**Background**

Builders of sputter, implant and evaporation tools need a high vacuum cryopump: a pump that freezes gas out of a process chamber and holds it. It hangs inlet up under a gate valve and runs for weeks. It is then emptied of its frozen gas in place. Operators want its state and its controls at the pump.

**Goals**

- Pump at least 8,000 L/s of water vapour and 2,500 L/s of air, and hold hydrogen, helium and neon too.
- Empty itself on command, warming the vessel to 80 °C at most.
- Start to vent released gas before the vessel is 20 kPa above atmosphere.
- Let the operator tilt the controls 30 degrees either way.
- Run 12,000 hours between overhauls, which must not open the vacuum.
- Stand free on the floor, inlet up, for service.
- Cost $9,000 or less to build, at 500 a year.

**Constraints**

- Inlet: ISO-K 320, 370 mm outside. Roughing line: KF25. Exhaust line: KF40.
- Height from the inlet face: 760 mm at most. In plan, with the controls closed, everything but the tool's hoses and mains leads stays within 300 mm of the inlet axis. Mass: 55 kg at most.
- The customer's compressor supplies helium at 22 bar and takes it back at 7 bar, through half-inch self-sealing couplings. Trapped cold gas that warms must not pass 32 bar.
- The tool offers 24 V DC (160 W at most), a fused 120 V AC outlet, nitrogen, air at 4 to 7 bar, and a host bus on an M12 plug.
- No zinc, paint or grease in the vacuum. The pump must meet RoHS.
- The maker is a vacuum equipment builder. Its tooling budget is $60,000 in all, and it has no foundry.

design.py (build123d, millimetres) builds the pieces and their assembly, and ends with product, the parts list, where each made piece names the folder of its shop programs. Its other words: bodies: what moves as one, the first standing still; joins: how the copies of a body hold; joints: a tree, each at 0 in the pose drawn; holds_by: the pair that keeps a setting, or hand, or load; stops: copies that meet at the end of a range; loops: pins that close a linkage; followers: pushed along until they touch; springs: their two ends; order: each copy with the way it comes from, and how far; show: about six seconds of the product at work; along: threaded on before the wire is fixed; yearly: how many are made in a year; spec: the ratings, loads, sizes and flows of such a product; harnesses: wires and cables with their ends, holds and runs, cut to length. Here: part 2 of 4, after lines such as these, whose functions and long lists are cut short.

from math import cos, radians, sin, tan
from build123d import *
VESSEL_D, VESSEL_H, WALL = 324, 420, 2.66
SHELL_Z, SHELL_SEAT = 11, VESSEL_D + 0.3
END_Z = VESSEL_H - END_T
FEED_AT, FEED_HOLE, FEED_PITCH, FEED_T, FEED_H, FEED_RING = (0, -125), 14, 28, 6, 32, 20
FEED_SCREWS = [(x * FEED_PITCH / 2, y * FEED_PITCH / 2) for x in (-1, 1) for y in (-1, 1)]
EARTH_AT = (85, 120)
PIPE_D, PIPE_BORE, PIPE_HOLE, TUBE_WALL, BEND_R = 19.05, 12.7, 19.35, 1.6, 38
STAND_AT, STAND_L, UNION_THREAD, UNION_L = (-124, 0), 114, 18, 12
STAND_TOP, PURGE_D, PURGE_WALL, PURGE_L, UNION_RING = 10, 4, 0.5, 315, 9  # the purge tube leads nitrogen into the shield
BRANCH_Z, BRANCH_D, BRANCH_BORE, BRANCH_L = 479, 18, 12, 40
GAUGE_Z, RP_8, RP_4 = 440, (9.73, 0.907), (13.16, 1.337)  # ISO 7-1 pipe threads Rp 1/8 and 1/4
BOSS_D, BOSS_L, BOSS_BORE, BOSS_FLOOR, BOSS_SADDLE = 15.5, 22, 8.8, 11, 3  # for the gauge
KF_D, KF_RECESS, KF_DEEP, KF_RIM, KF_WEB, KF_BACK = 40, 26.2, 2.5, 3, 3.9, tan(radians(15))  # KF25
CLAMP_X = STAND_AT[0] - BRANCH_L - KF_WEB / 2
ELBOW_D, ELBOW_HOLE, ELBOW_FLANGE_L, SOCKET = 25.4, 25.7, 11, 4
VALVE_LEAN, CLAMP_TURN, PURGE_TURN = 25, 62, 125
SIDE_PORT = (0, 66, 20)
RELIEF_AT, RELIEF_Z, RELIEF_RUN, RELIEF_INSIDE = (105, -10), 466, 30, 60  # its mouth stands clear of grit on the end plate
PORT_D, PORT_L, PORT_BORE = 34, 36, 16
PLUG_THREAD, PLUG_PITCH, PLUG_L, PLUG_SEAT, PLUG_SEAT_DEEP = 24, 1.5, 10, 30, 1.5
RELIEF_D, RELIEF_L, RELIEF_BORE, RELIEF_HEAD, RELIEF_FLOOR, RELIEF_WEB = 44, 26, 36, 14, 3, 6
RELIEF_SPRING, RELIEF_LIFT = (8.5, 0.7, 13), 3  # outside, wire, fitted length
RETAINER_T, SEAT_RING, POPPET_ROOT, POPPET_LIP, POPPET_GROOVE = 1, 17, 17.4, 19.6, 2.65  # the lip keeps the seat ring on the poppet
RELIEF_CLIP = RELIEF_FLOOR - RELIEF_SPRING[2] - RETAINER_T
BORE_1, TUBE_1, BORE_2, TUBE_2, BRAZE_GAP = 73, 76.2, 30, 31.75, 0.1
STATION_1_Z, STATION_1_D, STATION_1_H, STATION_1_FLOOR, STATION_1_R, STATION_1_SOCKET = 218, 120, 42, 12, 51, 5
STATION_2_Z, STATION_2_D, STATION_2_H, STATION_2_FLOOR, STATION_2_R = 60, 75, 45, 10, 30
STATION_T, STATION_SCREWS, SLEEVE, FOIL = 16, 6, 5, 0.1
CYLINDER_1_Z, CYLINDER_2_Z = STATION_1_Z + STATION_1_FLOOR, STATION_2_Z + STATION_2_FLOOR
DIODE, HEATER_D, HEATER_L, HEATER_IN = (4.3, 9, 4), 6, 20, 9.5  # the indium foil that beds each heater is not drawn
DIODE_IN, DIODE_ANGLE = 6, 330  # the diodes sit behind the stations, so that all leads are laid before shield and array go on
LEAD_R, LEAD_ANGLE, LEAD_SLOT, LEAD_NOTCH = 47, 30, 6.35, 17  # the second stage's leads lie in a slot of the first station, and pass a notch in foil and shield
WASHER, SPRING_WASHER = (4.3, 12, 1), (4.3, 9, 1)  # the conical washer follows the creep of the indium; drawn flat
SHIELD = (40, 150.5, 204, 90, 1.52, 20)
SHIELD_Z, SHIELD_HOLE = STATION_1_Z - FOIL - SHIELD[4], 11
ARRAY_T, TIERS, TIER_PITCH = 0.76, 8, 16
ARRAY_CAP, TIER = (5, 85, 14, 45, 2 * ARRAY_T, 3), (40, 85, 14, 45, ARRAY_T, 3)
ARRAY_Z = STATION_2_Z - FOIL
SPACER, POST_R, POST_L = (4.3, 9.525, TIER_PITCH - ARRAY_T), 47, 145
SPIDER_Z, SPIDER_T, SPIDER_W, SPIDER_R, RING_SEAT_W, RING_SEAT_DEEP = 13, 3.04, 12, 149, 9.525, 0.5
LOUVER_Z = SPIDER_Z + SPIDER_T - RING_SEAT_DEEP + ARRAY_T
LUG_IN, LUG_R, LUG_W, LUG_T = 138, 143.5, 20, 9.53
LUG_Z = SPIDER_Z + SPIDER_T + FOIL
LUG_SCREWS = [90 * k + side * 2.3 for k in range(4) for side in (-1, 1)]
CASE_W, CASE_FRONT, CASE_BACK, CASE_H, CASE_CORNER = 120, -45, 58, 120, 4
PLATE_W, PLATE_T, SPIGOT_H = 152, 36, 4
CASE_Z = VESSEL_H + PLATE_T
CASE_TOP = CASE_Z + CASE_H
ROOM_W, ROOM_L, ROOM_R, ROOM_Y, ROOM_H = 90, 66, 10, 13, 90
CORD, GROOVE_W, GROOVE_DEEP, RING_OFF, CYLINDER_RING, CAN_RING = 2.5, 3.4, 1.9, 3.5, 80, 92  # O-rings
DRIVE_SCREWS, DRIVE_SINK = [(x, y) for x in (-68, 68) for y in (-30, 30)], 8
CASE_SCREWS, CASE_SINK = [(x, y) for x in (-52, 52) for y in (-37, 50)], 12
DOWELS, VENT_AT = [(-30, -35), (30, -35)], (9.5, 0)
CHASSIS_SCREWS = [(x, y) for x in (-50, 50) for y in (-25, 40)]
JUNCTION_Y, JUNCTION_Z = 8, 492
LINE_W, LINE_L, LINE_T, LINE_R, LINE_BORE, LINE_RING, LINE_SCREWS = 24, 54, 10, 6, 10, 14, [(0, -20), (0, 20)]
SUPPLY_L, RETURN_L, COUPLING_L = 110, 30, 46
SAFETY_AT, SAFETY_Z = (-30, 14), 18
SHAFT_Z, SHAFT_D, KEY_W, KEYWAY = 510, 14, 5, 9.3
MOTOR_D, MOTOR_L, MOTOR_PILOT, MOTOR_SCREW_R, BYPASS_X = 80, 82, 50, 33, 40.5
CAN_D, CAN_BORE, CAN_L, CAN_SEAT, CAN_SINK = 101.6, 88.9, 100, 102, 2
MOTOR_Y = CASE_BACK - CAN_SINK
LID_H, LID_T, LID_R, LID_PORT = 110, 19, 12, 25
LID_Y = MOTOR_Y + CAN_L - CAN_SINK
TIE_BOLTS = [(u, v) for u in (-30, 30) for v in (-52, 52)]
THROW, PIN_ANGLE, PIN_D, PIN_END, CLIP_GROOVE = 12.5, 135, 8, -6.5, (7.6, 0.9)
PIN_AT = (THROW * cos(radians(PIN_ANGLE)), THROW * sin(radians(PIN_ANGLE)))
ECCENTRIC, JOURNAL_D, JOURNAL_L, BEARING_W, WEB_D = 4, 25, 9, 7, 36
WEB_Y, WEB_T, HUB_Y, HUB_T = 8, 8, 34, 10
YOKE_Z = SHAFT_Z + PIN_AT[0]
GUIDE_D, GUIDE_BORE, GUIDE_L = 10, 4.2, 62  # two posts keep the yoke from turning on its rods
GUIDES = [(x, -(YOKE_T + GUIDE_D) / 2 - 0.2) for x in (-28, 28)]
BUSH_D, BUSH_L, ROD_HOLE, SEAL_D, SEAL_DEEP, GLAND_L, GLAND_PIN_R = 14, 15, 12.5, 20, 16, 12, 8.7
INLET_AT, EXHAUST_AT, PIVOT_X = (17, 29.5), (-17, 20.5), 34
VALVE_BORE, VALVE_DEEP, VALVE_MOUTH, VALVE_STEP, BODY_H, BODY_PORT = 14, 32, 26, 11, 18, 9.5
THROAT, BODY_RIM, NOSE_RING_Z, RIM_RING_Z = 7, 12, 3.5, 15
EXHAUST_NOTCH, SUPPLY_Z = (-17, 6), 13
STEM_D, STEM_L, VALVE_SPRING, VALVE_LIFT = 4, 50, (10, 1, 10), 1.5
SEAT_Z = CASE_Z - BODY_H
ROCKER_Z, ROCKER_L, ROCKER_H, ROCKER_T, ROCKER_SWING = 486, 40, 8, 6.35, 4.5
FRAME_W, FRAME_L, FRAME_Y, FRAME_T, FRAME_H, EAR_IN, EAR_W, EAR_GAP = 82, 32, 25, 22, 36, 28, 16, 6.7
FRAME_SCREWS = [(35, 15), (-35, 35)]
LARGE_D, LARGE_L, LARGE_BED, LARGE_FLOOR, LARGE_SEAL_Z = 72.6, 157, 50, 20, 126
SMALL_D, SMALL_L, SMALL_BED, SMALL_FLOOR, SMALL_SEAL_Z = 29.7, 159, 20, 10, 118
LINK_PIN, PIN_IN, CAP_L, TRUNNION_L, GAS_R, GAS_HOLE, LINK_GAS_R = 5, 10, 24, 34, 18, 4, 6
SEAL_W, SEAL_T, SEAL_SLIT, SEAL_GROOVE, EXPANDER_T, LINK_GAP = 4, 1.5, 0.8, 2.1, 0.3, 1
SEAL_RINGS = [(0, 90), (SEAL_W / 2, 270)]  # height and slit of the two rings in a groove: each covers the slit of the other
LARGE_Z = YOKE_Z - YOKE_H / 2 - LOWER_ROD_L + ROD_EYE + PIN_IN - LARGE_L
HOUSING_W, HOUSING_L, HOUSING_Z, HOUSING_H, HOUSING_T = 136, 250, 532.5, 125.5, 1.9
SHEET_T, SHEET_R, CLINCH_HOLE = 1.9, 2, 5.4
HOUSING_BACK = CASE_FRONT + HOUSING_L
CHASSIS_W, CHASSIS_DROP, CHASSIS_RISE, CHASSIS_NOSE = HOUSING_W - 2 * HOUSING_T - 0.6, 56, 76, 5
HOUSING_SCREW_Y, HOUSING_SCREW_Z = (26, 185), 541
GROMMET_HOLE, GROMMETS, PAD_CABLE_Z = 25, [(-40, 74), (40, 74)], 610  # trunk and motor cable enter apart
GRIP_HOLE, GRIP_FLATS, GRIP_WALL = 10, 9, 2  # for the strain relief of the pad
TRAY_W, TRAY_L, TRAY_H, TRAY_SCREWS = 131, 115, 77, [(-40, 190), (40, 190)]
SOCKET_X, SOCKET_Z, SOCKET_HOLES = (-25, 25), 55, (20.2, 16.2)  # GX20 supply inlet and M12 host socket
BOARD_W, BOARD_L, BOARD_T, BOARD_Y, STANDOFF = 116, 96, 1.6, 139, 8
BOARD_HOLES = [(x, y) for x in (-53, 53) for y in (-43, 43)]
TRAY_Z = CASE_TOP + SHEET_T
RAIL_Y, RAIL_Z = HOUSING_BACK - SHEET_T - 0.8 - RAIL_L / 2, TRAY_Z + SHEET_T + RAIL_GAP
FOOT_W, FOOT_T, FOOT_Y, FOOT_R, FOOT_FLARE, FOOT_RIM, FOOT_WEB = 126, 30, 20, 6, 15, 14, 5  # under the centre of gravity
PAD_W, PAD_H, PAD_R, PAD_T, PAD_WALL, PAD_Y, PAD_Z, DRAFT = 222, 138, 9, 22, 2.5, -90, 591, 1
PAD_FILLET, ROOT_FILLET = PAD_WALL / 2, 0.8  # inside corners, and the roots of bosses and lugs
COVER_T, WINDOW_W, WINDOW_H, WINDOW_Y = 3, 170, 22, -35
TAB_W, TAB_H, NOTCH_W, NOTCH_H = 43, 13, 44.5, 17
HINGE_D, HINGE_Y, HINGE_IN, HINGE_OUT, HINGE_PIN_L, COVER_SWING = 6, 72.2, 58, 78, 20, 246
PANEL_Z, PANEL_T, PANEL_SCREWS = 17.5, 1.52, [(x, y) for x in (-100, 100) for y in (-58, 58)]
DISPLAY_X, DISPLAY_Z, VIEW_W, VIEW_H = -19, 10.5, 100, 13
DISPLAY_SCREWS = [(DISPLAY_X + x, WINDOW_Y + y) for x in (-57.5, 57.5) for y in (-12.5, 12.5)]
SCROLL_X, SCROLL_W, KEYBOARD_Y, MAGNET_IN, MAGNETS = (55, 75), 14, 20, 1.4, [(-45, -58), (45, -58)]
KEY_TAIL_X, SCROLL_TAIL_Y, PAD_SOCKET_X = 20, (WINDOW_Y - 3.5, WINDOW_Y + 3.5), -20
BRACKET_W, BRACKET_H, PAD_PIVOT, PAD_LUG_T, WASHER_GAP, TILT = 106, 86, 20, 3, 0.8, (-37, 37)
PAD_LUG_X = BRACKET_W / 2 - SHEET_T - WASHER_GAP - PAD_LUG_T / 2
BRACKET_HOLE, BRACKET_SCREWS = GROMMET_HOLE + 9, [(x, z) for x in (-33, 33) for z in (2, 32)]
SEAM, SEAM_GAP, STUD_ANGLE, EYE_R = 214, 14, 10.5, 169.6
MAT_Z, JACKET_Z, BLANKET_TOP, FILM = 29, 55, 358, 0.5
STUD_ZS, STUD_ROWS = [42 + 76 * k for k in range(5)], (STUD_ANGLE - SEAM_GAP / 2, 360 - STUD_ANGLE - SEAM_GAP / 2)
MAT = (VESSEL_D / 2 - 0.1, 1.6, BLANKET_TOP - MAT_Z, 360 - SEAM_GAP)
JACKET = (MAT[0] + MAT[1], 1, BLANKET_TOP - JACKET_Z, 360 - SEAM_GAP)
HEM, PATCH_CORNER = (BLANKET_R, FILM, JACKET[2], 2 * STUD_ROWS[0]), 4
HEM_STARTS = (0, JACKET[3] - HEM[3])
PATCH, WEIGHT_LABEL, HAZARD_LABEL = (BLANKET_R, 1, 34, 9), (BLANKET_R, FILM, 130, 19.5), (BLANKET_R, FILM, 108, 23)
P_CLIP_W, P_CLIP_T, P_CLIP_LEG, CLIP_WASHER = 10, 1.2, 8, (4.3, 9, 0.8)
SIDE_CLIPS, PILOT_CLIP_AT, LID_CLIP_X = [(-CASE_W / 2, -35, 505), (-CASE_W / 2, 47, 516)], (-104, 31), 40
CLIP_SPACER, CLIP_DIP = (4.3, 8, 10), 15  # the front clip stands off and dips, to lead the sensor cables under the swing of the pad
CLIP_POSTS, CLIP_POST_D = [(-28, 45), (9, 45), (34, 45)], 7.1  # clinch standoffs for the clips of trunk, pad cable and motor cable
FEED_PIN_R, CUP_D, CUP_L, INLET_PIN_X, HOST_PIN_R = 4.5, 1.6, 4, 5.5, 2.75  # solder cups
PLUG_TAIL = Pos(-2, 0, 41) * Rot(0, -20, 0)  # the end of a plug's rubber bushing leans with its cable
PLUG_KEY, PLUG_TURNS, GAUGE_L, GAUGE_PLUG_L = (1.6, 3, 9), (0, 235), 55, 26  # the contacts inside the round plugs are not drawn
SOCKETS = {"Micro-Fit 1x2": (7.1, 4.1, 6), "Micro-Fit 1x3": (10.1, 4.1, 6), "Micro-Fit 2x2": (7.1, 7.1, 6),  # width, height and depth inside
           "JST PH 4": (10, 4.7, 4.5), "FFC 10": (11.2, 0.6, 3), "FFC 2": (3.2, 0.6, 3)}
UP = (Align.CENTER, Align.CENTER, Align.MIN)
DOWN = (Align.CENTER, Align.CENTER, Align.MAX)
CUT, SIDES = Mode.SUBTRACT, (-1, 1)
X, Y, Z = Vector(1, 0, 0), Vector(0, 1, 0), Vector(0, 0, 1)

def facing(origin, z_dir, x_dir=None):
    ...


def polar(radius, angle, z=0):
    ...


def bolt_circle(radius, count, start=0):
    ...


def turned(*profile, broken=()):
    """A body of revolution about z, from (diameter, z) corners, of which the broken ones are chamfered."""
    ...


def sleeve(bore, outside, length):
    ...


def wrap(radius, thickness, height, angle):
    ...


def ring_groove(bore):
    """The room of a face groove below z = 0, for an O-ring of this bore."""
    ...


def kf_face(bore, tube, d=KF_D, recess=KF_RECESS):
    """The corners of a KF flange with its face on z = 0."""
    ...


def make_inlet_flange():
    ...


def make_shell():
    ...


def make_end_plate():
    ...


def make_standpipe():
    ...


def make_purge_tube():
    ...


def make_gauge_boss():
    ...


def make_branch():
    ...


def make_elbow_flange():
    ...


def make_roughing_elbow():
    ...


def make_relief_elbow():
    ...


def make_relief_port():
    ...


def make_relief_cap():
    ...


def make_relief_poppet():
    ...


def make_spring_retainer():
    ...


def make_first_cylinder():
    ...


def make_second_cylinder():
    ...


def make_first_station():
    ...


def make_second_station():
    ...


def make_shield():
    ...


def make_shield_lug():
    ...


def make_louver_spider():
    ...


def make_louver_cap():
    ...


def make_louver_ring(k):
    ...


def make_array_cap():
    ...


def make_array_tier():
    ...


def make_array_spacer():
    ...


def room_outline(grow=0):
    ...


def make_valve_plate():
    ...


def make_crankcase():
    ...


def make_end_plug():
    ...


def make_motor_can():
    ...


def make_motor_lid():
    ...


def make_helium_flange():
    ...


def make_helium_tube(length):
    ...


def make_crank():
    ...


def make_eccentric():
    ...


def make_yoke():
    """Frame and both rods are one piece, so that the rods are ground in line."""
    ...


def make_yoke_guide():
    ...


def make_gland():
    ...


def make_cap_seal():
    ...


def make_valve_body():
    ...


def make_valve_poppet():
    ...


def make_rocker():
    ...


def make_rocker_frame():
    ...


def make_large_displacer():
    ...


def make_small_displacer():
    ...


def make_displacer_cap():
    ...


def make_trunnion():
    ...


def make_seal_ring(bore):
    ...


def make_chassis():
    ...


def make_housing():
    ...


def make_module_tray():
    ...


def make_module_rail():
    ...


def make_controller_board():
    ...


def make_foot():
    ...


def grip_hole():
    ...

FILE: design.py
def make_pad_case(drilled=True):
    draw, r = PAD_T * tan(radians(DRAFT)), HINGE_D / 2
    tab_at = (0, (TAB_H - PAD_H) / 2 + 0.5)
    with BuildPart() as case:
        with BuildSketch(Plane.XY.offset(PAD_T)):
            RectangleRounded(PAD_W, PAD_H, PAD_R)
        extrude(amount=-PAD_T, taper=DRAFT)
        fillet(case.edges().group_by(Axis.Z)[0], 1.5)
        with BuildSketch(Plane.XY.offset(PAD_T)) as room:
            RectangleRounded(PAD_W - 2 * PAD_WALL, PAD_H - 2 * PAD_WALL, PAD_R - PAD_WALL)
            with Locations((0, -PAD_H / 2)):
                RectangleRounded(TAB_W + 1, 2 * (TAB_H + 1), 4.5, mode=CUT)
            fillet(room.vertices().group_by(Axis.Y)[0].sort_by(Axis.X)[1:3], 2)
        extrude(amount=PAD_WALL - PAD_T, taper=DRAFT, mode=CUT)
        fillet(case.faces().filter_by(Plane.XY).sort_by(Axis.Z)[1].edges(), PAD_FILLET)
        with BuildSketch(Plane.XY.offset(PAD_T)):  # thumb tab in the cover's notch, cored from behind
            with Locations(tab_at):
                RectangleRounded(TAB_W, TAB_H, 4)
        extrude(amount=COVER_T, taper=DRAFT)
        with BuildSketch():
            with Locations(tab_at):
                RectangleRounded(TAB_W - 4, TAB_H - 4 - draw, 2)
        extrude(amount=PAD_T, taper=DRAFT, mode=CUT)
        fillet(case.faces().sort_by_distance((*tab_at, PAD_T))[0].edges(), PAD_FILLET)
        for places, top in ((PANEL_SCREWS, PANEL_Z), (DISPLAY_SCREWS, DISPLAY_Z)):
            with Locations(*[(*at, top) for at in places]):
                Cone(3.3, 3, top - PAD_WALL, align=DOWN)
                fillet(case.edges(Select.LAST).group_by(Axis.Z)[0], ROOT_FILLET)
                Cone(1.05, 1.2, top - PAD_WALL + 0.5, align=DOWN, mode=CUT)
        with BuildSketch():  # pivot lugs
            with GridLocations(2 * PAD_LUG_X, 0, 2, 1):
                Rectangle(PAD_LUG_T + 2 * PAD_PIVOT * tan(radians(0.5)), 24)
        extrude(amount=-PAD_PIVOT - 7, taper=0.5)
        fillet(case.edges(Select.LAST).group_by(Axis.Z)[-1], ROOT_FILLET)
        with BuildSketch(Plane.YZ):  # hinge barrel
            with Locations((HINGE_Y, PAD_T)):
                Circle(r)
                Rectangle(r + 1.5, r, align=Align.MAX)
        extrude(amount=HINGE_IN, both=True)
        with Locations((0, PAD_CABLE_Z - PAD_Z)):
            add(grip_hole(), mode=CUT)
            with Locations((0, 0, GRIP_WALL)):
                Cylinder(8, PAD_WALL, align=UP, mode=CUT)
        if drilled:
            with Locations(facing((0, 0, -PAD_PIVOT), X)):
                Hole(2.1)
            with Locations(*[facing((side * HINGE_IN, HINGE_Y, PAD_T), X * side) for side in (-1, 1)]):
                Hole(1, 10)
    return case.part


def make_pad_cover(drilled=True):
    r, long = HINGE_D / 2, HINGE_OUT - HINGE_IN - 0.3
    with BuildPart() as cover:
        with BuildSketch():
            RectangleRounded(PAD_W, PAD_H, PAD_R)
        extrude(amount=COVER_T)
        fillet(cover.edges().group_by(Axis.Z)[-1], 2)
        with BuildSketch():
            with Locations((0, WINDOW_Y)):
                RectangleRounded(WINDOW_W, WINDOW_H, 1)
            with Locations((0, -PAD_H / 2)):
                RectangleRounded(NOTCH_W, 2 * NOTCH_H, 5)
        extrude(amount=COVER_T, mode=CUT)
        with BuildSketch(Plane.YZ.offset(-HINGE_OUT), Plane.YZ.offset(HINGE_OUT - long)):
            with Locations((HINGE_Y, 0)):
                Circle(r)
                Rectangle(HINGE_D, r, align=(Align.MAX, Align.MIN))
        extrude(amount=long)
        with Locations(*MAGNETS):
            Cylinder(3.15, MAGNET_IN, align=UP, mode=CUT)
        if drilled:
            with Locations(facing((0, HINGE_Y, 0), X)):
                Hole(1.1)
    return cover.part


def make_face_panel():
    with BuildPart() as panel:
        with BuildSketch():
            RectangleRounded(PAD_W - 2 * PAD_WALL - 1.5, PAD_H - 2 * PAD_WALL - 1.5, PAD_R - PAD_WALL)
            with Locations((0, -PAD_H / 2)):
                RectangleRounded(TAB_W + 3, 2 * TAB_H + 4, 4, mode=CUT)
            with Locations((DISPLAY_X, WINDOW_Y)):
                RectangleRounded(VIEW_W, VIEW_H, 1, mode=CUT)
            with Locations((KEY_TAIL_X, KEYBOARD_Y)):
                SlotOverall(18, 6, mode=CUT)
            with Locations(*zip(SCROLL_X, SCROLL_TAIL_Y)):
                Circle(3, mode=CUT)
            with Locations(*PANEL_SCREWS):
                Circle(1.9, mode=CUT)
        extrude(amount=PANEL_T)
    return panel.part


# ---- Blanket
def stud_places(z0=0):
    """Outward frames at the axis for the two rows of studs, in the blanket's own coordinates."""
    return [facing((0, 0, z - z0), polar(1, a)) for a in STUD_ROWS for z in STUD_ZS]


def make_blanket_jacket():
    with BuildPart() as jacket:
        add(wrap(*JACKET))
        with Locations(*stud_places(JACKET_Z)):
            Cylinder(1.5, VESSEL_D, align=UP, mode=CUT)
    return jacket.part


def make_blanket_hem():
    with BuildPart() as hem:
        add(wrap(*HEM))
        with Locations(*stud_places(JACKET_Z)):
            Cylinder(1.5, VESSEL_D, align=UP, mode=CUT)
    return hem.part


def make_lead_patch():
    with BuildPart() as patch:
        add(wrap(*PATCH))
        fillet(patch.edges().filter_by(GeomType.LINE).group_by(Axis.Z)[0], PATCH_CORNER)
    return patch.part


def make_label(sizes):
    return wrap(*sizes)


# ---- Bought parts
def make_heater_mat():
    with BuildPart() as mat:
        add(wrap(*MAT))
        for start in HEM_STARTS:
            add(wrap(JACKET[0], JACKET[1] + FILM, JACKET_Z - MAT_Z, HEM[3]), rotation=(0, 0, start))
        with Locations(*stud_places(MAT_Z)):
            Cylinder(1.5, VESSEL_D, align=UP, mode=CUT)
            Cylinder(4, MAT[0] + 0.6, align=UP, mode=CUT)
    return mat.part


def make_stud(head):
    neck = EYE_R + 1.2 - MAT[0]
    return turned((0, 0.2), (8, 0.2), (8, 0.6), (3, 0.6), (3, 3.1), (head, 3.1), (head - 1, 4.5), (3, 5.5), (3, neck), (head, neck), (head - 1, neck + 1.5), (head / 2, neck + 2.5), (0, neck + 2.5))


def make_blanket_spring():
    coils, wire, reach = 24, 1.4, EYE_R * sin(radians(STUD_ANGLE)) + 2.05
    end = coils * wire / 2
    with BuildPart() as spring:
        ribs = [(9 - 0.9 * (k % 2), k * wire / 2 - end) for k in range(2 * coils + 1)]
        add(turned(*ribs, (0, end), (0, end - 1), (7, end - 1), (7, -end)), rotation=(0, 90, 0))
        for side, radius, arc in ((-1, 3, 360), (1, 4, 280)):  # a closed eye on the anchor stud, an open hook on the hook stud
            with Locations((side * (reach - radius), 0)):
                Torus(radius, 0.5, major_angle=arc, rotation=(0, 0, -90))
            with Locations(facing(X * side * (end - 0.5), X * side, Y)):
                Cylinder(0.45, reach - 2 * radius - end + 0.5, align=UP)
                Box(8, 1, 1)
    return spring.part


def make_screw(d, length, head_d=None, head_h=None):
    head_d, head_h = head_d or {3: 5.5, 4: 7, 6: 10}[d], head_h or d
    with BuildPart() as screw:
        Cylinder(head_d / 2, head_h, align=UP)
        Cylinder(d / 2, length, align=DOWN)
        with BuildSketch(Plane.XY.offset(head_h)):
            RegularPolygon(0.4 * d, 6, major_radius=False)
        extrude(amount=-head_h / 2, mode=CUT)
    return screw.part


def make_set_screw(d, length):
    return turned((0, -length), (d, -length), (d, 0), (0, 0))


def make_o_ring(bore, cord):
    with BuildPart() as ring:
        Torus((bore + cord) / 2, cord / 2)
    return ring.part


def make_case_o_ring():
    path = room_outline(RING_OFF).wire()
    with BuildPart() as ring:
        with BuildSketch(Plane(path @ 0, z_dir=path % 0)):
            Circle(CORD / 2)
        sweep(path=path)
    return ring.part


def make_spring(outside, wire, length):
    return sleeve(outside - 2 * wire, outside, length)


def make_nut(d, flats, height):
    with BuildPart() as nut:
        with BuildSketch():
            RegularPolygon(flats / 2, 6, major_radius=False)
            Circle(d / 2, mode=CUT)
        extrude(amount=height)
    return nut.part


def make_clip(groove, outside, t):
    with BuildPart() as clip:
        add(sleeve(groove, outside, t))
        Box(0.4 * groove, outside, t, align=(Align.CENTER, Align.MAX, Align.MIN), mode=CUT)
    return clip.part


def make_motor():
    with BuildPart() as motor:
        add(turned((SHAFT_D + 0.1, -3), (MOTOR_PILOT - 0.05, -3), (MOTOR_PILOT - 0.05, 0), (MOTOR_D, 0), (MOTOR_D, MOTOR_L), (0, MOTOR_L), (0, 70), (SHAFT_D + 0.1, 70)))
        with PolarLocations(MOTOR_SCREW_R, 4, 45):
            Hole(2.25)
    return motor.part


def make_key():
    with BuildPart() as key:
        with BuildSketch(Plane((SHAFT_D / 2 - 3, 0, 27), Z, X)):
            SlotOverall(36, KEY_W)
        extrude(amount=KEY_W)
    return key.part


def make_motor_shaft():
    with BuildPart() as shaft:
        with Locations((0, 0, WEB_Y)):
            Cylinder(SHAFT_D / 2, MOTOR_Y + 69.9 - WEB_Y, align=UP)
        add(make_key(), mode=CUT)
    return shaft.part


def make_foil(bore, outside, screw_r, notched=False):
    with BuildPart() as foil:
        add(sleeve(bore, outside, FOIL))
        with PolarLocations(screw_r, STATION_SCREWS):
            Hole(2.25)
        if notched:
            with Locations(polar(LEAD_R, LEAD_ANGLE)):
                Hole(LEAD_NOTCH / 2)
    return foil.part


def make_expander(bore):
    preload = 0.1
    inside = bore / 2 - SEAL_T - EXPANDER_T + preload
    with BuildPart() as expander:
        add(wrap(inside, EXPANDER_T, SEAL_W, 350))
        with Locations(*[facing(polar(inside + 0.1, a, z + SEAL_W / 4), polar(1, a)) for z, a in SEAL_RINGS]):
            Cylinder(0.35, 1, align=UP)  # a pip in each ring's slit keeps the slits apart
    return expander.part


def make_regenerator(d, length):
    pores = d / 4
    return turned((pores, 1), (d - 3, 1), (d - 3, 0), (d - 0.1, 0), (d - 0.1, length), (d - 3, length), (d - 3, length - 1), (pores, length - 1))


def make_helium_coupling():
    with BuildPart() as coupling:
        add(make_nut(25, 27, 14))
        add(turned((PIPE_HOLE, 0), (25.4, 0), (25.4, COUPLING_L - 2), (23, COUPLING_L), (8, COUPLING_L), (8, SOCKET), (PIPE_HOLE, SOCKET)))
    return coupling.part


def make_safety_valve():
    with BuildPart() as valve:
        add(make_nut(8, 19, 12))
        add(turned((5, -10), (RP_4[0], -10), (RP_4[0], 0), (17, 0), (17, 32), (0, 32), (0, 0), (5, 0)))
        with Locations(facing((0, 0, 20), X)):
            Hole(2)
    return valve.part


def make_feedthrough(pins, turn):
    with BuildPart() as socket:
        with BuildSketch():
            RectangleRounded(38, 38, 5)
        extrude(amount=FEED_T)
        Cylinder(11, FEED_H, align=UP)
        with Locations(Rot(0, 0, turn) * Pos(11, 0, FEED_H)):
            Box(*PLUG_KEY, align=DOWN)
        with PolarLocations(FEED_PIN_R, pins):
            Cylinder(CUP_D / 2, CUP_L, align=DOWN)
        with Locations((0, 0, GROOVE_DEEP)):
            add(ring_groove(FEED_RING), mode=CUT)
        with Locations(*FEED_SCREWS):
            Hole(2.25)
    return socket.part


def make_feed_plug(bore):
    with BuildPart() as plug:
        add(turned((22, -9), (26, -9), (26, -6), (25, -6), (25, -3), (26, -3), (26, 2), (20, 3), (20, 16), (13, 19), (13, 27), (bore + 2, 28), (0, 28), (0, 0), (22, 0)))
        for at, d in ((Pos(0, 0, 28), bore + 2), (PLUG_TAIL, bore + 1)):
            with BuildSketch(at):
                Circle(d / 2)
        loft()
        with Locations((11, 0, 0)):
            Box(*[size + 0.1 for size in PLUG_KEY], align=DOWN, mode=CUT)
        with Locations((0, 0, 23)):
            Box(23, 7, 7)  # cable clamp
            with GridLocations(16, 0, 2, 1):
                Cylinder(2.5, 12, rotation=(90, 0, 0))
    return plug.part


def make_junction():
    with BuildPart() as block:
        Box(24, 14, 18, align=UP)
        fillet(block.edges().filter_by(Axis.Z), 2)
        Hole(2.25)
        for kind, mouth in JUNCTION_SOCKETS.values():
            with Locations(mouth):
                Box(*SOCKETS[kind], align=DOWN, mode=CUT)
    return block.part


def make_gauge():
    return turned((5, -7), (RP_8[0], -7), (RP_8[0], 4), (30, 6), (30, 37), (27, 37), (27, GAUGE_L), (0, GAUGE_L), (0, 15), (5, 15))


def make_gauge_plug():
    return turned((27, -6), (31, -6), (31, 14), (12, 20), (10, GAUGE_PLUG_L), (0, GAUGE_PLUG_L), (0, 0), (27, 0))


def make_p_clip(d):
    """Drawn closed, with its screw on the z axis and the cable along y."""
    r, reach = d / 2 + P_CLIP_T, d / 2 + P_CLIP_LEG
    with BuildPart() as clip:
        with BuildSketch(Plane.XZ):
            with Locations((reach, 0)):
                Rectangle(reach + P_CLIP_W / 2, 2 * P_CLIP_T, align=(Align.MAX, Align.MIN))
            with Locations((reach, r)):
                Circle(r)
                Circle(d / 2, mode=CUT)
        extrude(amount=P_CLIP_W / 2, both=True)
        fillet(clip.edges().filter_by(Axis.Z).group_by(Axis.X)[0], 4)
        Hole(2.2)
    return clip.part


def make_centring_ring():
    web = KF_WEB / 2
    return turned((24, -4), (26, -4), (26, -web), (28, -web), (28, web), (26, web), (26, 4), (24, 4))


def make_clamp_half(half):
    wide = lambda d: KF_WEB / 2 + KF_RIM + 0.02 + KF_BACK * (KF_D - d) / 2
    with BuildPart() as clamp:
        Cylinder(27.5, 17)
        with Locations((30.5, 0)):
            Box(22, 18, 17)  # lugs
            Box(30, 2, 17, mode=CUT)
        with Locations((-29, 0)):
            Cylinder(6, 17)  # hinge
        with Locations((-32, 0, -3.5), (-32, 0, 3.5)):
            Box(9, 14, 2, mode=CUT)
        add(turned((0, -9), (32, -9), (32, -wide(32)), (42, -wide(42)), (42, wide(42)), (32, wide(32)), (32, 9), (0, 9)), mode=CUT)
        with Locations(facing((35.5, -9, 0), -Y, Z)):  # swing bolt and wing nut
            Cylinder(2.5, 36, align=UP)
            Cone(6, 5, 9, align=UP)
        with BuildSketch(Plane((35.5, -9, 0), Z, X)):
            for side in (-1, 1):
                with Locations((side * 8, 13)):
                    SlotOverall(21, 7, rotation=90 - side * 28)
        extrude(amount=1.5, both=True)
        split(bisect_by=Plane((0, 0, 0), z_dir=Y * half))
    return clamp.part


def make_roughing_valve():
    with BuildPart() as valve:
        add(turned((ELBOW_HOLE, 0), (39, 0), (43, 2), (43, 52), (0, 52), (0, SOCKET), (ELBOW_HOLE, SOCKET)))
        with Locations(facing(SIDE_PORT, -Y)):
            add(turned(*kf_face(24, 28), (28, 58), (24, 58)))
            Cylinder(12, SIDE_PORT[1], align=UP, mode=CUT)
        Cylinder(11, 36, align=UP, mode=CUT)
    return valve.part


def make_roughing_actuator():
    with BuildPart() as actuator:
        Box(50, 50, 12, rotation=(0, 0, 30), align=UP)
        chamfer(actuator.edges().filter_by(Axis.Z), 5)
        Cylinder(21, 36, align=UP)
        with PolarLocations(27, 4, 75):
            Cylinder(3, 2, align=DOWN)  # screw heads
    return actuator.part


def make_pilot_valve():
    with BuildPart() as pilot:
        Cylinder(7, 8, align=UP)
        with Locations((0, 0, 8)):
            Box(32, 58, 30, align=UP)
        with Locations((-4, -16, 38)):
            Cylinder(12, 28, align=UP)  # exhaust silencer
        with Locations(facing((7, 29, 27), Y)):
            Cylinder(8, 18, align=UP)  # air fitting
        with Locations(facing((0, -18, 8), -Z), facing((16, 3, 15), X)):
            add(make_screw(3, 1))
    return pilot.part


def make_pilot_coil():
    with BuildPart() as coil:
        with Locations((17, 10, 38)):
            Box(18, 62, 34, align=UP)
        fillet(coil.edges().filter_by(Axis.Y), 2)
        with Locations(facing((17, 41, 62), Y)):
            Cylinder(7, 6, align=UP)  # coil nut
    return coil.part


def make_purge_valve():
    with BuildPart() as valve:
        with Locations((0, 0, -UNION_L)):
            add(make_nut(UNION_THREAD, 24, 21), rotation=(0, 0, 30))
        add(turned((0, 0), (20, 0), (20, 9), (9, 12), (9, 34), (0, 34)))
        with Locations(facing((-10, 0, 42), X)):
            add(turned((0, 0), (25, 0), (27, 1), (27, 24), (32, 24), (32, 28), (11, 28), (11, 54), (27, 54), (27, 56), (16, 56), (16, 59), (0, 59)))
        Cylinder(2.3, 42, align=UP, mode=CUT)
        add(sleeve(UNION_RING, UNION_RING + 4, 1.15), mode=CUT)  # face seal groove; the pipe seats on the lands beside it
        with Locations(facing(polar(12, 120, 4), polar(1, 120))):
            Hole(1.25, 3)  # leak test hole
        with Locations((0, 0, 56)):
            Hole(RP_8[0] / 2, 9)  # nitrogen inlet
    return valve.part


def make_purge_coil():
    with BuildPart() as coil:
        with Locations(facing((18, 0, 42), X, Y)):
            Box(28, 29, 26, align=UP)
        fillet(coil.edges().filter_by(Axis.X), 6)
        with Locations(facing((44, 0, 42), X)):
            Hole(5.5)
    return coil.part


def make_earth_terminal():
    with BuildPart() as terminal:
        with BuildSketch():
            SlotCenterPoint((0, 2.5), (0, 0), 8)
        extrude(amount=0.8)
        with Locations(facing((0, 7, 2.3), Y)):
            Cylinder(2.2, 10, align=UP)
        Hole(2.15)
    return terminal.part


def make_clinch_nut():
    return turned((4, -0.9), (CLINCH_HOLE, -0.9), (CLINCH_HOLE, 0), (7.9, 0), (7.9, 2), (4, 2))


def make_strain_relief():
    with BuildPart() as bush:
        add(turned((5, -8.4), (GRIP_HOLE - 1.8, -8.4), (GRIP_HOLE + 1, -2.1), (GRIP_HOLE - 0.2, -2.1), (GRIP_HOLE - 0.2, 0), (5, 0)))
        Box(13, GRIP_FLATS - 0.2, 20, mode=Mode.INTERSECT)
        add(sleeve(5, 13, 5.6))
        Box(13, 11.4, 20, mode=Mode.INTERSECT)
    return bush.part


def make_grommet():
    bore, rim = GROMMET_HOLE - 6, GROMMET_HOLE + 6
    return turned((bore, -2), (rim, -2), (rim, 0), (GROMMET_HOLE, 0), (GROMMET_HOLE, SHEET_T), (rim, SHEET_T), (rim, SHEET_T + 2), (bore, SHEET_T + 2))


def make_supply_inlet():
    with BuildPart() as inlet:
        add(turned((0, -8.5), (20, -8.5), (20, -2.5), (24, -2.5), (24, 0), (20, 0), (20, 13), (17, 13), (17, 2), (0, 2)))
        with Locations(*INLET_CUPS):
            Cylinder(1.25, 24, align=UP)
    return inlet.part


def make_panel_socket():
    with BuildPart() as socket:
        add(turned((0, -15), (16, -15), (16, 0), (20, 0), (20, 4), (12, 4), (12, -5), (8.4, -5), (8.4, 3.5), (0, 3.5)))
        with Locations(*HOST_CUPS):
            Cylinder(CUP_D / 2, CUP_L, align=UP)
    return socket.part


def make_display():
    with BuildPart() as display:
        Box(122, 33, BOARD_T, align=UP)
        Box(106, 23, PANEL_Z - DISPLAY_Z - 0.4, align=UP)
        with Locations(*[(x - DISPLAY_X, y - WINDOW_Y) for x, y in DISPLAY_SCREWS]):
            Hole(1.75)
        for kind, mouth in DISPLAY_SOCKETS.values():
            with Locations(mouth):
                Box(*[size + 1.4 for size in SOCKETS[kind]], align=DOWN)
                Box(*SOCKETS[kind], align=DOWN, mode=CUT)
    return display.part


def make_keyboard():
    with BuildPart() as keyboard:
        Box(180, 68, 0.8, align=UP)
        with GridLocations(25, 21, 7, 3):
            Box(SCROLL_W, SCROLL_W, 1.4, align=UP)
    return keyboard.part


def make_scroll_key():
    with BuildPart() as key:
        with BuildSketch():
            RectangleRounded(SCROLL_W, SCROLL_W, 1)
        extrude(amount=1.4)
    return key.part


# ---- Places
DRIVE = facing((0, 0, SHAFT_Z), Y, Z)
PAD = facing((0, PAD_Y, PAD_Z), -Y, X)
RELIEF_Y = RELIEF_AT[1] + BEND_R + RELIEF_RUN - SOCKET + PORT_L
RELIEF = facing((RELIEF_AT[0], RELIEF_Y, RELIEF_Z), Y, X)
CLAMP = facing((CLAMP_X, 0, BRANCH_Z), -X, Z)
CLAMP_RING = CLAMP * Rot(0, 0, 90 - CLAMP_TURN)
ELBOW = CLAMP * Rot(0, 0, VALVE_LEAN) * Pos(0, 0, KF_WEB / 2 + ELBOW_FLANGE_L - SOCKET)
ROUGHING = ELBOW * facing((BEND_R, 0, BEND_R + SOCKET), X, -Z)
PILOT = ROUGHING * Pos(7, 0, 88) * Rot(0, 0, -42)
PURGE = Pos(*STAND_AT, END_Z + STAND_L) * Rot(0, 0, PURGE_TURN)
GAUGE = facing((STAND_AT[0], PIPE_D / 2, GAUGE_Z), Y, X)
BLANKET = Rot(0, 0, SEAM + SEAM_GAP / 2)
VALVES = [Pos(*at, SEAT_Z) for at in (INLET_AT, EXHAUST_AT)]
PIVOTS = [facing((side * PIVOT_X, at[1], ROCKER_Z), Y, X * -side) for side, at in ((1, INLET_AT), (-1, EXHAUST_AT))]
JOURNALS = [DRIVE * Pos(0, side * ECCENTRIC, at[1] - BEARING_W / 2) for side, at in ((1, INLET_AT), (-1, EXHAUST_AT))]
CRANK_PIN = DRIVE * Pos(*PIN_AT, -BEARING_W / 2)
STATIONS = [(STATION_1_Z, STATION_1_D), (STATION_2_Z, STATION_2_D)]
COLD_SEATS = [[facing((*at, z), -Z) for at in places] for places, z in (
    (bolt_circle(STATION_1_R, STATION_SCREWS), SHIELD_Z), (bolt_circle(STATION_2_R, STATION_SCREWS), ARRAY_Z - ARRAY_CAP[4]), (bolt_circle(LUG_R, 4), SPIDER_Z))]
POSTS = [Pos(*at, ARRAY_Z) for at in bolt_circle(POST_R, 4, 45)]
POST_ENDS = [at * end for end in (facing((0, 0, -ARRAY_CAP[4]), -Z), Pos(0, 0, TIERS * TIER_PITCH)) for at in POSTS]
DIODES = [Rot(0, 0, DIODE_ANGLE) * Pos(d / 2 - DIODE_IN, 0, z + STATION_T) for z, d in STATIONS]
HEATERS = [Pos(0, HEATER_IN + 0.05 - d / 2, z + 0.5) for z, d in STATIONS]
SPRUNG = [*POST_ENDS, *[at for seats in COLD_SEATS for at in seats], *[at * Pos(0, 0, DIODE[2]) for at in DIODES]]
OVER_WASHERS = Pos(0, 0, WASHER[2] + SPRING_WASHER[2])
FEEDS = [Pos(*FEED_AT, VESSEL_H), DRIVE * Pos(LID_PORT, 0, LID_Y + LID_T)]
LINES = [facing((INLET_AT[0], CASE_BACK, VESSEL_H + SUPPLY_Z), Y, Z), DRIVE * Pos(-LID_PORT, 0, LID_Y + LID_T)]
COUPLINGS = [at * Pos(0, 0, LINE_T + length - 2 * SOCKET) for at, length in zip(LINES, (SUPPLY_L, RETURN_L))]
FEED_PLUGS, GAUGE_PLUG = [at * Pos(0, 0, FEED_H) * Rot(0, 0, turn) for at, turn in zip(FEEDS, PLUG_TURNS)], GAUGE * Pos(0, 0, BOSS_L + GAUGE_L)
EARTH = Pos(*EARTH_AT, VESSEL_H) * Rot(0, 0, 90)
JUNCTION, DISPLAY = facing((-CASE_W / 2, JUNCTION_Y, JUNCTION_Z), -X, Y), PAD * Pos(DISPLAY_X, WINDOW_Y, DISPLAY_Z)
INLET, HOST = [facing((x, y, TRAY_Z + SOCKET_Z), Y, X) for x, y in zip(SOCKET_X, (HOUSING_BACK - SHEET_T, HOUSING_BACK))]
INLET_CUPS, HOST_CUPS = [(side * INLET_PIN_X, 0, -13.5) for side in SIDES], [(*at, -15 - CUP_L) for at in bolt_circle(HOST_PIN_R, 4, 45)]
JUNCTION_SOCKETS = {"valves": ("Micro-Fit 2x2", facing((12, 0, 6.5), X, Z)), "purge": ("Micro-Fit 1x2", facing((8, -2, 18), Z, Y)),
                    "pilot": ("Micro-Fit 1x3", facing((-7, 7, 11), Y, Z))}
DISPLAY_SOCKETS = {"serial": ("JST PH 4", facing((PAD_SOCKET_X - DISPLAY_X, 16.5, -3), Y, X)), "keys": ("FFC 10", facing((KEY_TAIL_X - DISPLAY_X, 16.5, BOARD_T + 1), Y, X)),
                   **{f"scroll {k}": ("FFC 2", facing((61, y - WINDOW_Y, BOARD_T + 1), X, Y)) for k, y in enumerate(SCROLL_TAIL_Y, 1)}}
P_CLIPS = {"Sensor clip-1": (7, facing(SIDE_CLIPS[0], -X, -Z) * Pos(0, 0, CLIP_SPACER[2]) * Rot(0, 0, -CLIP_DIP)),  # bore and seat
           "Trunk clip-1": (8, facing(SIDE_CLIPS[1], -X, -Z)), "Pilot clip-1": (3.2, facing((*PILOT_CLIP_AT, VESSEL_H), Z, -Y)),
           "Motor clip-1": (4, Pos(LID_CLIP_X, LID_Y + LID_T / 2, SHAFT_Z + LID_H / 2)),
           **{name: (d, facing((*at, CASE_TOP + STANDOFF), Z, way)) for (name, d, way), at in zip([("Trunk clip-2", 8, -X), ("Pad clip-1", 4.8, X), ("Motor clip-2", 4, X)], CLIP_POSTS)}}


if __name__ == "__main__":
    m4x8, m4x12, m4x16, m6x35 = make_screw(4, 8, 7.6, 2.2), make_screw(4, 12), make_screw(4, 16), make_screw(6, 35)
    tier, spacer, lug, spring = make_array_tier(), make_array_spacer(), make_shield_lug(), make_blanket_spring()
    small_z, pivot_y = LARGE_Z - LINK_GAP - SMALL_L, PAD_Y + PAD_PIVOT
    ring_z, clinch = GROOVE_DEEP / 2, make_clinch_nut()
    clips = {name: seat * make_p_clip(d) for name, (d, seat) in P_CLIPS.items()}
    clip_tops = [seat * Pos(0, 0, 2 * P_CLIP_T) for _, seat in P_CLIPS.values()]
    assembly = Compound(children=[
        Pos(0, 0, 0) * make_inlet_flange(),  # Inlet flange
        Pos(0, 0, SHELL_Z) * make_shell(),  # Shell
        Pos(0, 0, END_Z) * make_end_plate(),  # End plate
        Pos(*STAND_AT, END_Z) * make_standpipe(),  # Standpipe
        Pos(*STAND_AT, END_Z + STAND_L - 1 - PURGE_L) * make_purge_tube(),  # Purge tube
        facing((CLAMP_X + KF_WEB / 2, 0, BRANCH_Z), X, Y) * make_branch(),  # Branch
        CLAMP * make_centring_ring(),  # Centring ring
        CLAMP * make_o_ring(28, 5),  # Centring seal

        CLAMP_RING * make_clamp_half(-1),  # Upper clamp half
        CLAMP_RING * make_clamp_half(1),  # Lower clamp half
        CLAMP * Pos(0, 0, KF_WEB / 2) * make_elbow_flange(),  # Elbow flange
        ELBOW * make_roughing_elbow(),  # Roughing elbow
        ROUGHING * make_roughing_valve(),  # Roughing valve
        ROUGHING * Pos(0, 0, 52) * make_roughing_actuator(),  # Roughing actuator
        PILOT * make_pilot_valve(),  # Pilot valve
        PILOT * make_pilot_coil(),  # Pilot coil
        PURGE * make_purge_valve(),  # Purge valve
        PURGE * Pos(0, 0, 0.57) * make_o_ring(UNION_RING, 1.5),  # Union O-ring
        PURGE * make_purge_coil(),  # Purge coil
        GAUGE * make_gauge_boss(),  # Gauge boss
        GAUGE * Pos(0, 0, BOSS_L) * make_gauge(),  # Gauge
        GAUGE_PLUG * make_gauge_plug(),  # Gauge plug
        Pos(*RELIEF_AT, END_Z - RELIEF_INSIDE) * Rot(0, 0, 90) * make_relief_elbow(),  # Relief elbow
        RELIEF * Pos(0, 0, -PORT_L) * make_relief_port(),  # Relief port
        RELIEF * make_relief_cap(),  # Relief cap
        RELIEF * Pos(0, 0, RELIEF_HEAD) * make_relief_poppet(),  # Relief poppet
        RELIEF * Pos(0, 0, RELIEF_FLOOR - RELIEF_SPRING[2]) * make_spring(*RELIEF_SPRING),  # Relief spring
        RELIEF * Pos(0, 0, RELIEF_CLIP) * make_spring_retainer(),  # Spring retainer
        RELIEF * Pos(0, 0, RELIEF_CLIP - 0.7) * make_clip(4, 9, 0.7),  # Relief clip
        RELIEF * Pos(0, 0, RELIEF_HEAD - CORD / 2) * make_o_ring(SEAT_RING, CORD),  # Seat O-ring
        *[at * Pos(0, 0, ring_z) * make_o_ring(FEED_RING, CORD) for at in FEEDS],  # Port O-ring
        *[at * Pos(0, 0, -PLUG_SEAT_DEEP / 2) * make_o_ring(26, 2) for at in (RELIEF, Pos(0, 0, CASE_TOP))],  # Plug O-ring
        FEEDS[0] * make_feedthrough(10, PLUG_TURNS[0]),  # Feedthrough
        *[feed * Pos(*at, FEED_T) * m4x12 for feed in FEEDS for at in FEED_SCREWS],  # Feedthrough screw
        FEED_PLUGS[0] * make_feed_plug(7),  # Sensor plug
        EARTH * make_earth_terminal(),  # Earth terminal
        Pos(*EARTH_AT, VESSEL_H + 0.8) * m4x8,  # Earth screw
        Pos(0, 0, CYLINDER_1_Z) * make_first_cylinder(),  # First cylinder
        Pos(0, 0, STATION_1_Z) * make_first_station(),  # First station
        Pos(0, 0, CYLINDER_2_Z) * make_second_cylinder(),  # Second cylinder
        Pos(0, 0, STATION_2_Z) * make_second_station(),  # Second station
        *[at * sleeve(0, HEATER_D, HEATER_L) for at in HEATERS],  # Heater
        *[facing((0, HEATER_IN - d / 2 - HEATER_D / 2 - 5.95, z + STATION_T / 2), -Y) * make_set_screw(3, 6) for z, d in STATIONS],  # Station set screw
        Pos(0, 0, STATION_1_Z - FOIL) * make_foil(2 * SHIELD[0], STATION_1_D, STATION_1_R, notched=True),  # First foil
        Pos(0, 0, ARRAY_Z) * make_foil(2 * ARRAY_CAP[0], STATION_2_D, STATION_2_R),  # Second foil
        *[Pos(*at, LUG_Z - FOIL) * sleeve(4.5, 11, FOIL) for at in bolt_circle(LUG_R, 4)],  # Louver foil
        facing((0, 0, SHIELD_Z), -Z, X) * make_shield(),  # Shield
        *[Pos(0, 0, LUG_Z) * at * lug for at in PolarLocations(LUG_R, 4)],  # Shield lug
        *[facing(polar(SHIELD[1] + SHIELD[4], a, LUG_Z + LUG_T / 2), polar(1, a)) * make_screw(3, 8, 5.7, 1.65) for a in LUG_SCREWS],  # Lug screw
        *[at * sleeve(*WASHER) for at in SPRUNG],  # Cold washer
        *[at * Pos(0, 0, WASHER[2]) * sleeve(*SPRING_WASHER) for at in SPRUNG],  # Conical washer
        *[at * sleeve(*DIODE) for at in DIODES],  # Diode
        *[at * Pos(0, 0, DIODE[2]) * OVER_WASHERS * m4x16 for at in DIODES],  # Diode screw
        *[at * OVER_WASHERS * m4x16 for at in COLD_SEATS[0]],  # Shield screw
        *[at * OVER_WASHERS * m4x16 for at in COLD_SEATS[1]],  # Array screw
        Pos(0, 0, ARRAY_Z) * make_array_cap(),  # Array cap
        *[at * Pos(0, 0, POST_L - 9) * make_set_screw(4, POST_L) for at in POSTS],  # Array rod
        *[at * OVER_WASHERS * make_nut(4, 7, 3.2) for at in POST_ENDS],  # Array nut
        *[at * Pos(0, 0, TIER_PITCH * k) * spacer for k in range(TIERS) for at in POSTS],  # Array spacer
        *[Pos(0, 0, ARRAY_Z + TIER_PITCH * (k + 1)) * tier for k in range(TIERS)],  # Array tier
        *[Pos(0, 0, ARRAY_Z + TIER_PITCH * k) * sleeve(108, 166, 2.5) for k in range(TIERS)],  # Charcoal
        Pos(0, 0, SPIDER_Z) * make_louver_spider(),  # Louver spider
        Pos(0, 0, LOUVER_Z) * make_louver_cap(),  # Louver cap
        Pos(0, 0, LOUVER_Z) * make_louver_ring(0),  # Louver ring A
        Pos(0, 0, LOUVER_Z) * make_louver_ring(1),  # Louver ring B
        Pos(0, 0, LOUVER_Z) * make_louver_ring(2),  # Louver ring C
        Pos(0, 0, LOUVER_Z) * make_louver_ring(3),  # Louver ring D
        Pos(0, 0, LOUVER_Z) * make_louver_ring(4),  # Louver ring E
        *[at * OVER_WASHERS * m4x16 for at in COLD_SEATS[2]],  # Louver screw
        Pos(0, 0, VESSEL_H) * make_valve_plate(),  # Valve plate
        Pos(0, 0, VESSEL_H + ring_z) * make_o_ring(CYLINDER_RING, CORD),  # Cylinder O-ring
        *[Pos(*at, CASE_Z - DRIVE_SINK) * m6x35 for at in DRIVE_SCREWS],  # Drive screw
        Pos(0, 0, CASE_Z) * make_crankcase(),  # Crankcase
        Pos(0, 0, CASE_Z - ring_z) * make_case_o_ring(),  # Case O-ring
        *[facing((*at, VESSEL_H + CASE_SINK), -Z) * m6x35 for at in CASE_SCREWS],  # Case screw
        *[Pos(*at, CASE_Z - 8) * sleeve(0, 5, 16) for at in DOWELS],  # Dowel
        *[Pos(0, 0, z) * sleeve(12, BUSH_D, BUSH_L) for z in (CASE_Z - BUSH_L, CASE_Z + ROOM_H)],  # Bush
        Pos(0, 0, VESSEL_H - SPIGOT_H + GLAND_L) * make_cap_seal(),  # Cap seal
        Pos(0, 0, VESSEL_H - SPIGOT_H + SEAL_DEEP - 2) * make_o_ring(14.6, 3),  # Rod O-ring
        Pos(0, 0, VESSEL_H - SPIGOT_H) * make_gland(),  # Gland
        Pos(0, 0, CASE_TOP) * make_end_plug(),  # End plug
        DRIVE * Pos(0, 0, MOTOR_Y) * make_motor(),  # Motor
        DRIVE * make_motor_shaft(),  # Motor shaft
        *[DRIVE * Pos(*at, MOTOR_Y + MOTOR_L) * make_screw(4, 90) for at in bolt_circle(MOTOR_SCREW_R, 4, 45)],  # Motor screw
        DRIVE * Pos(0, 0, MOTOR_Y) * make_motor_can(),  # Motor can
        DRIVE * Pos(0, 0, LID_Y) * make_motor_lid(),  # Motor lid
        *[DRIVE * Pos(0, 0, y) * make_o_ring(CAN_RING, CORD) for y in (MOTOR_Y - ring_z, MOTOR_Y + CAN_L + ring_z)],  # Can O-ring
        *[DRIVE * Pos(*at, LID_Y + LID_T) * make_screw(6, 130) for at in TIE_BOLTS],  # Tie bolt
        FEEDS[1] * make_feedthrough(4, PLUG_TURNS[1]),  # Motor feedthrough
        FEED_PLUGS[1] * make_feed_plug(4.2),  # Motor plug
        *[at * make_helium_flange() for at in LINES],  # Helium flange
        *[at * Pos(0, 0, -ring_z) * make_o_ring(LINE_RING, CORD) for at in LINES],  # Line O-ring
        *[line * Pos(*at, LINE_T) * make_screw(6, 20) for line in LINES for at in LINE_SCREWS],  # Line screw
        LINES[0] * Pos(0, 0, LINE_T - SOCKET) * make_helium_tube(SUPPLY_L),  # Supply tube
        LINES[1] * Pos(0, 0, LINE_T - SOCKET) * make_helium_tube(RETURN_L),  # Return tube
        *[at * make_helium_coupling() for at in COUPLINGS],  # Helium coupling
        facing((SAFETY_AT[0], CASE_BACK + 1, VESSEL_H + SAFETY_Z), Y, X) * make_safety_valve(),  # Safety valve
        DRIVE * make_key(),  # Key
        DRIVE * make_crank(),  # Crank
        DRIVE * make_eccentric(),  # Eccentric
        *[DRIVE * facing((SHAFT_D / 2 + 10, 0, y), X) * make_set_screw(4, 8) for y in (WEB_Y + WEB_T / 2, HUB_Y + HUB_T / 2)],  # Hub set screw
        DRIVE * facing((0, SHAFT_D / 2 + 8, HUB_Y + HUB_T / 2), Y) * make_set_screw(4, 8),  # Hub set screw
        CRANK_PIN * sleeve(PIN_D, 12.5, BEARING_W),  # Drive bearing inner
        CRANK_PIN * sleeve(12.6, 22, BEARING_W),  # Drive bearing outer
        CRANK_PIN * Pos(0, 0, -0.8) * make_clip(CLIP_GROOVE[0], 11, 0.8),  # Circlip
        *[at * sleeve(JOURNAL_D, 28.8, BEARING_W) for at in JOURNALS],  # Valve bearing inner
        *[at * sleeve(28.9, 37, BEARING_W) for at in JOURNALS],  # Valve bearing outer
        Pos(0, 0, YOKE_Z) * make_yoke(),  # Yoke
        *[Pos(*at, CASE_Z) * make_yoke_guide() for at in GUIDES],  # Yoke guide
        *[Pos(*at, CASE_Z + GUIDE_L) * make_screw(4, 70) for at in GUIDES],  # Guide screw
        *[at * make_valve_body() for at in VALVES],  # Valve body
        *[at * make_valve_poppet() for at in VALVES],  # Valve poppet
        *[at * Pos(0, 0, -6) * sleeve(0, STEM_D, STEM_L) for at in VALVES],  # Valve stem
        *[at * Pos(0, 0, BODY_H - VALVE_DEEP) * make_spring(*VALVE_SPRING) for at in VALVES],  # Valve spring
        *[at * Pos(0, 0, NOSE_RING_Z) * make_o_ring(11.5, 1.5) for at in VALVES],  # Nose O-ring
        VALVES[0] * Pos(0, 0, RIM_RING_Z) * make_o_ring(23.5, 1.5),  # Rim O-ring
        VALVES[0] * Pos(0, 0, BODY_H - 1) * make_o_ring(3.7, 1.5),  # Stem O-ring
        Pos(0, 0, CASE_Z) * make_rocker_frame(),  # Rocker frame
        *[Pos(*at, CASE_Z + FRAME_T) * make_screw(4, 30) for at in FRAME_SCREWS],  # Frame screw
        *[at * make_rocker() for at in PIVOTS],  # Rocker
        *[at * Pos(0, 0, -EAR_W / 2) * sleeve(0, 4, EAR_W) for at in PIVOTS],  # Rocker pin
        Pos(0, 0, LARGE_Z) * make_large_displacer(),  # Large displacer
        Pos(0, 0, LARGE_Z + LARGE_L - CAP_L) * make_displacer_cap(),  # Displacer cap
        Pos(0, 0, LARGE_Z + LARGE_FLOOR) * make_regenerator(LARGE_BED, LARGE_L - CAP_L - LARGE_FLOOR),  # Screen stack
        Pos(0, 0, LARGE_Z) * make_trunnion(),  # Trunnion
        Pos(0, 0, small_z) * make_small_displacer(),  # Small displacer
        Pos(0, 0, small_z + SMALL_FLOOR) * make_regenerator(SMALL_BED, SMALL_L + LINK_GAP - SMALL_FLOOR - TRUNNION_L / 2),  # Shot bed
        *[facing((0, -30, LARGE_Z + z), Y) * sleeve(0, LINK_PIN, 60) for z in (PIN_IN, LARGE_L - PIN_IN)],  # Long pin
        facing((0, -14, LARGE_Z - PIN_IN), Y) * sleeve(0, LINK_PIN, 28),  # Short pin
        *[Pos(0, 0, LARGE_Z + LARGE_SEAL_Z + z) * Rot(0, 0, a) * make_seal_ring(BORE_1) for z, a in SEAL_RINGS],  # Large seal
        *[Pos(0, 0, small_z + SMALL_SEAL_Z + z) * Rot(0, 0, a) * make_seal_ring(BORE_2) for z, a in SEAL_RINGS],  # Small seal
        Pos(0, 0, LARGE_Z + LARGE_SEAL_Z) * make_expander(BORE_1),  # Large expander
        Pos(0, 0, small_z + SMALL_SEAL_Z) * make_expander(BORE_2),  # Small expander
        Pos(0, 0, CASE_TOP) * make_chassis(),  # Chassis
        *[facing((side * (CHASSIS_W / 2 - SHEET_T), y, HOUSING_SCREW_Z), X * -side) * clinch for side in SIDES for y in HOUSING_SCREW_Y],  # Housing nut
        *[facing((x, CASE_FRONT + SHEET_T, PAD_Z + z), Y) * clinch for x, z in BRACKET_SCREWS],  # Bracket nut
        *[Pos(*at, TRAY_Z + SHEET_T) * clinch for at in TRAY_SCREWS],  # Tray nut
        *[Pos(*at, TRAY_Z) * m4x8 for at in CHASSIS_SCREWS],  # Chassis screw
        *[at * make_grommet() for at in (*[Pos(*at, CASE_TOP) for at in GROMMETS], facing((0, CASE_FRONT, PAD_CABLE_Z), Y))],  # Grommet
        Pos(0, 0, HOUSING_Z) * make_housing(),  # Housing
        *[facing((side * (HOUSING_W / 2 - HOUSING_T), RAIL_Y, RAIL_Z), Z, X * -side) * make_module_rail() for side in SIDES],  # Module rail
        *[facing((side * HOUSING_W / 2, y, HOUSING_SCREW_Z), X * side) * make_screw(4, 6, 7.6, 2.2) for side in SIDES for y in HOUSING_SCREW_Y],  # Housing screw
        Pos(0, FOOT_Y, HOUSING_Z + HOUSING_H) * make_foot(),  # Foot
        Pos(0, 0, TRAY_Z) * make_module_tray(),  # Module tray
        *[facing((*at, CASE_TOP), -Z) * m4x8 for at in TRAY_SCREWS],  # Tray screw
        *[Pos(x, BOARD_Y + y, TRAY_Z) * sleeve(3, 4.2, STANDOFF) for x, y in BOARD_HOLES],  # Standoff
        Pos(0, BOARD_Y, TRAY_Z + STANDOFF) * make_controller_board(),  # Controller board
        *[Pos(x, BOARD_Y + y, TRAY_Z + STANDOFF + BOARD_T) * make_screw(3, 6) for x, y in BOARD_HOLES],  # Board screw
        INLET * make_supply_inlet(),  # Supply inlet
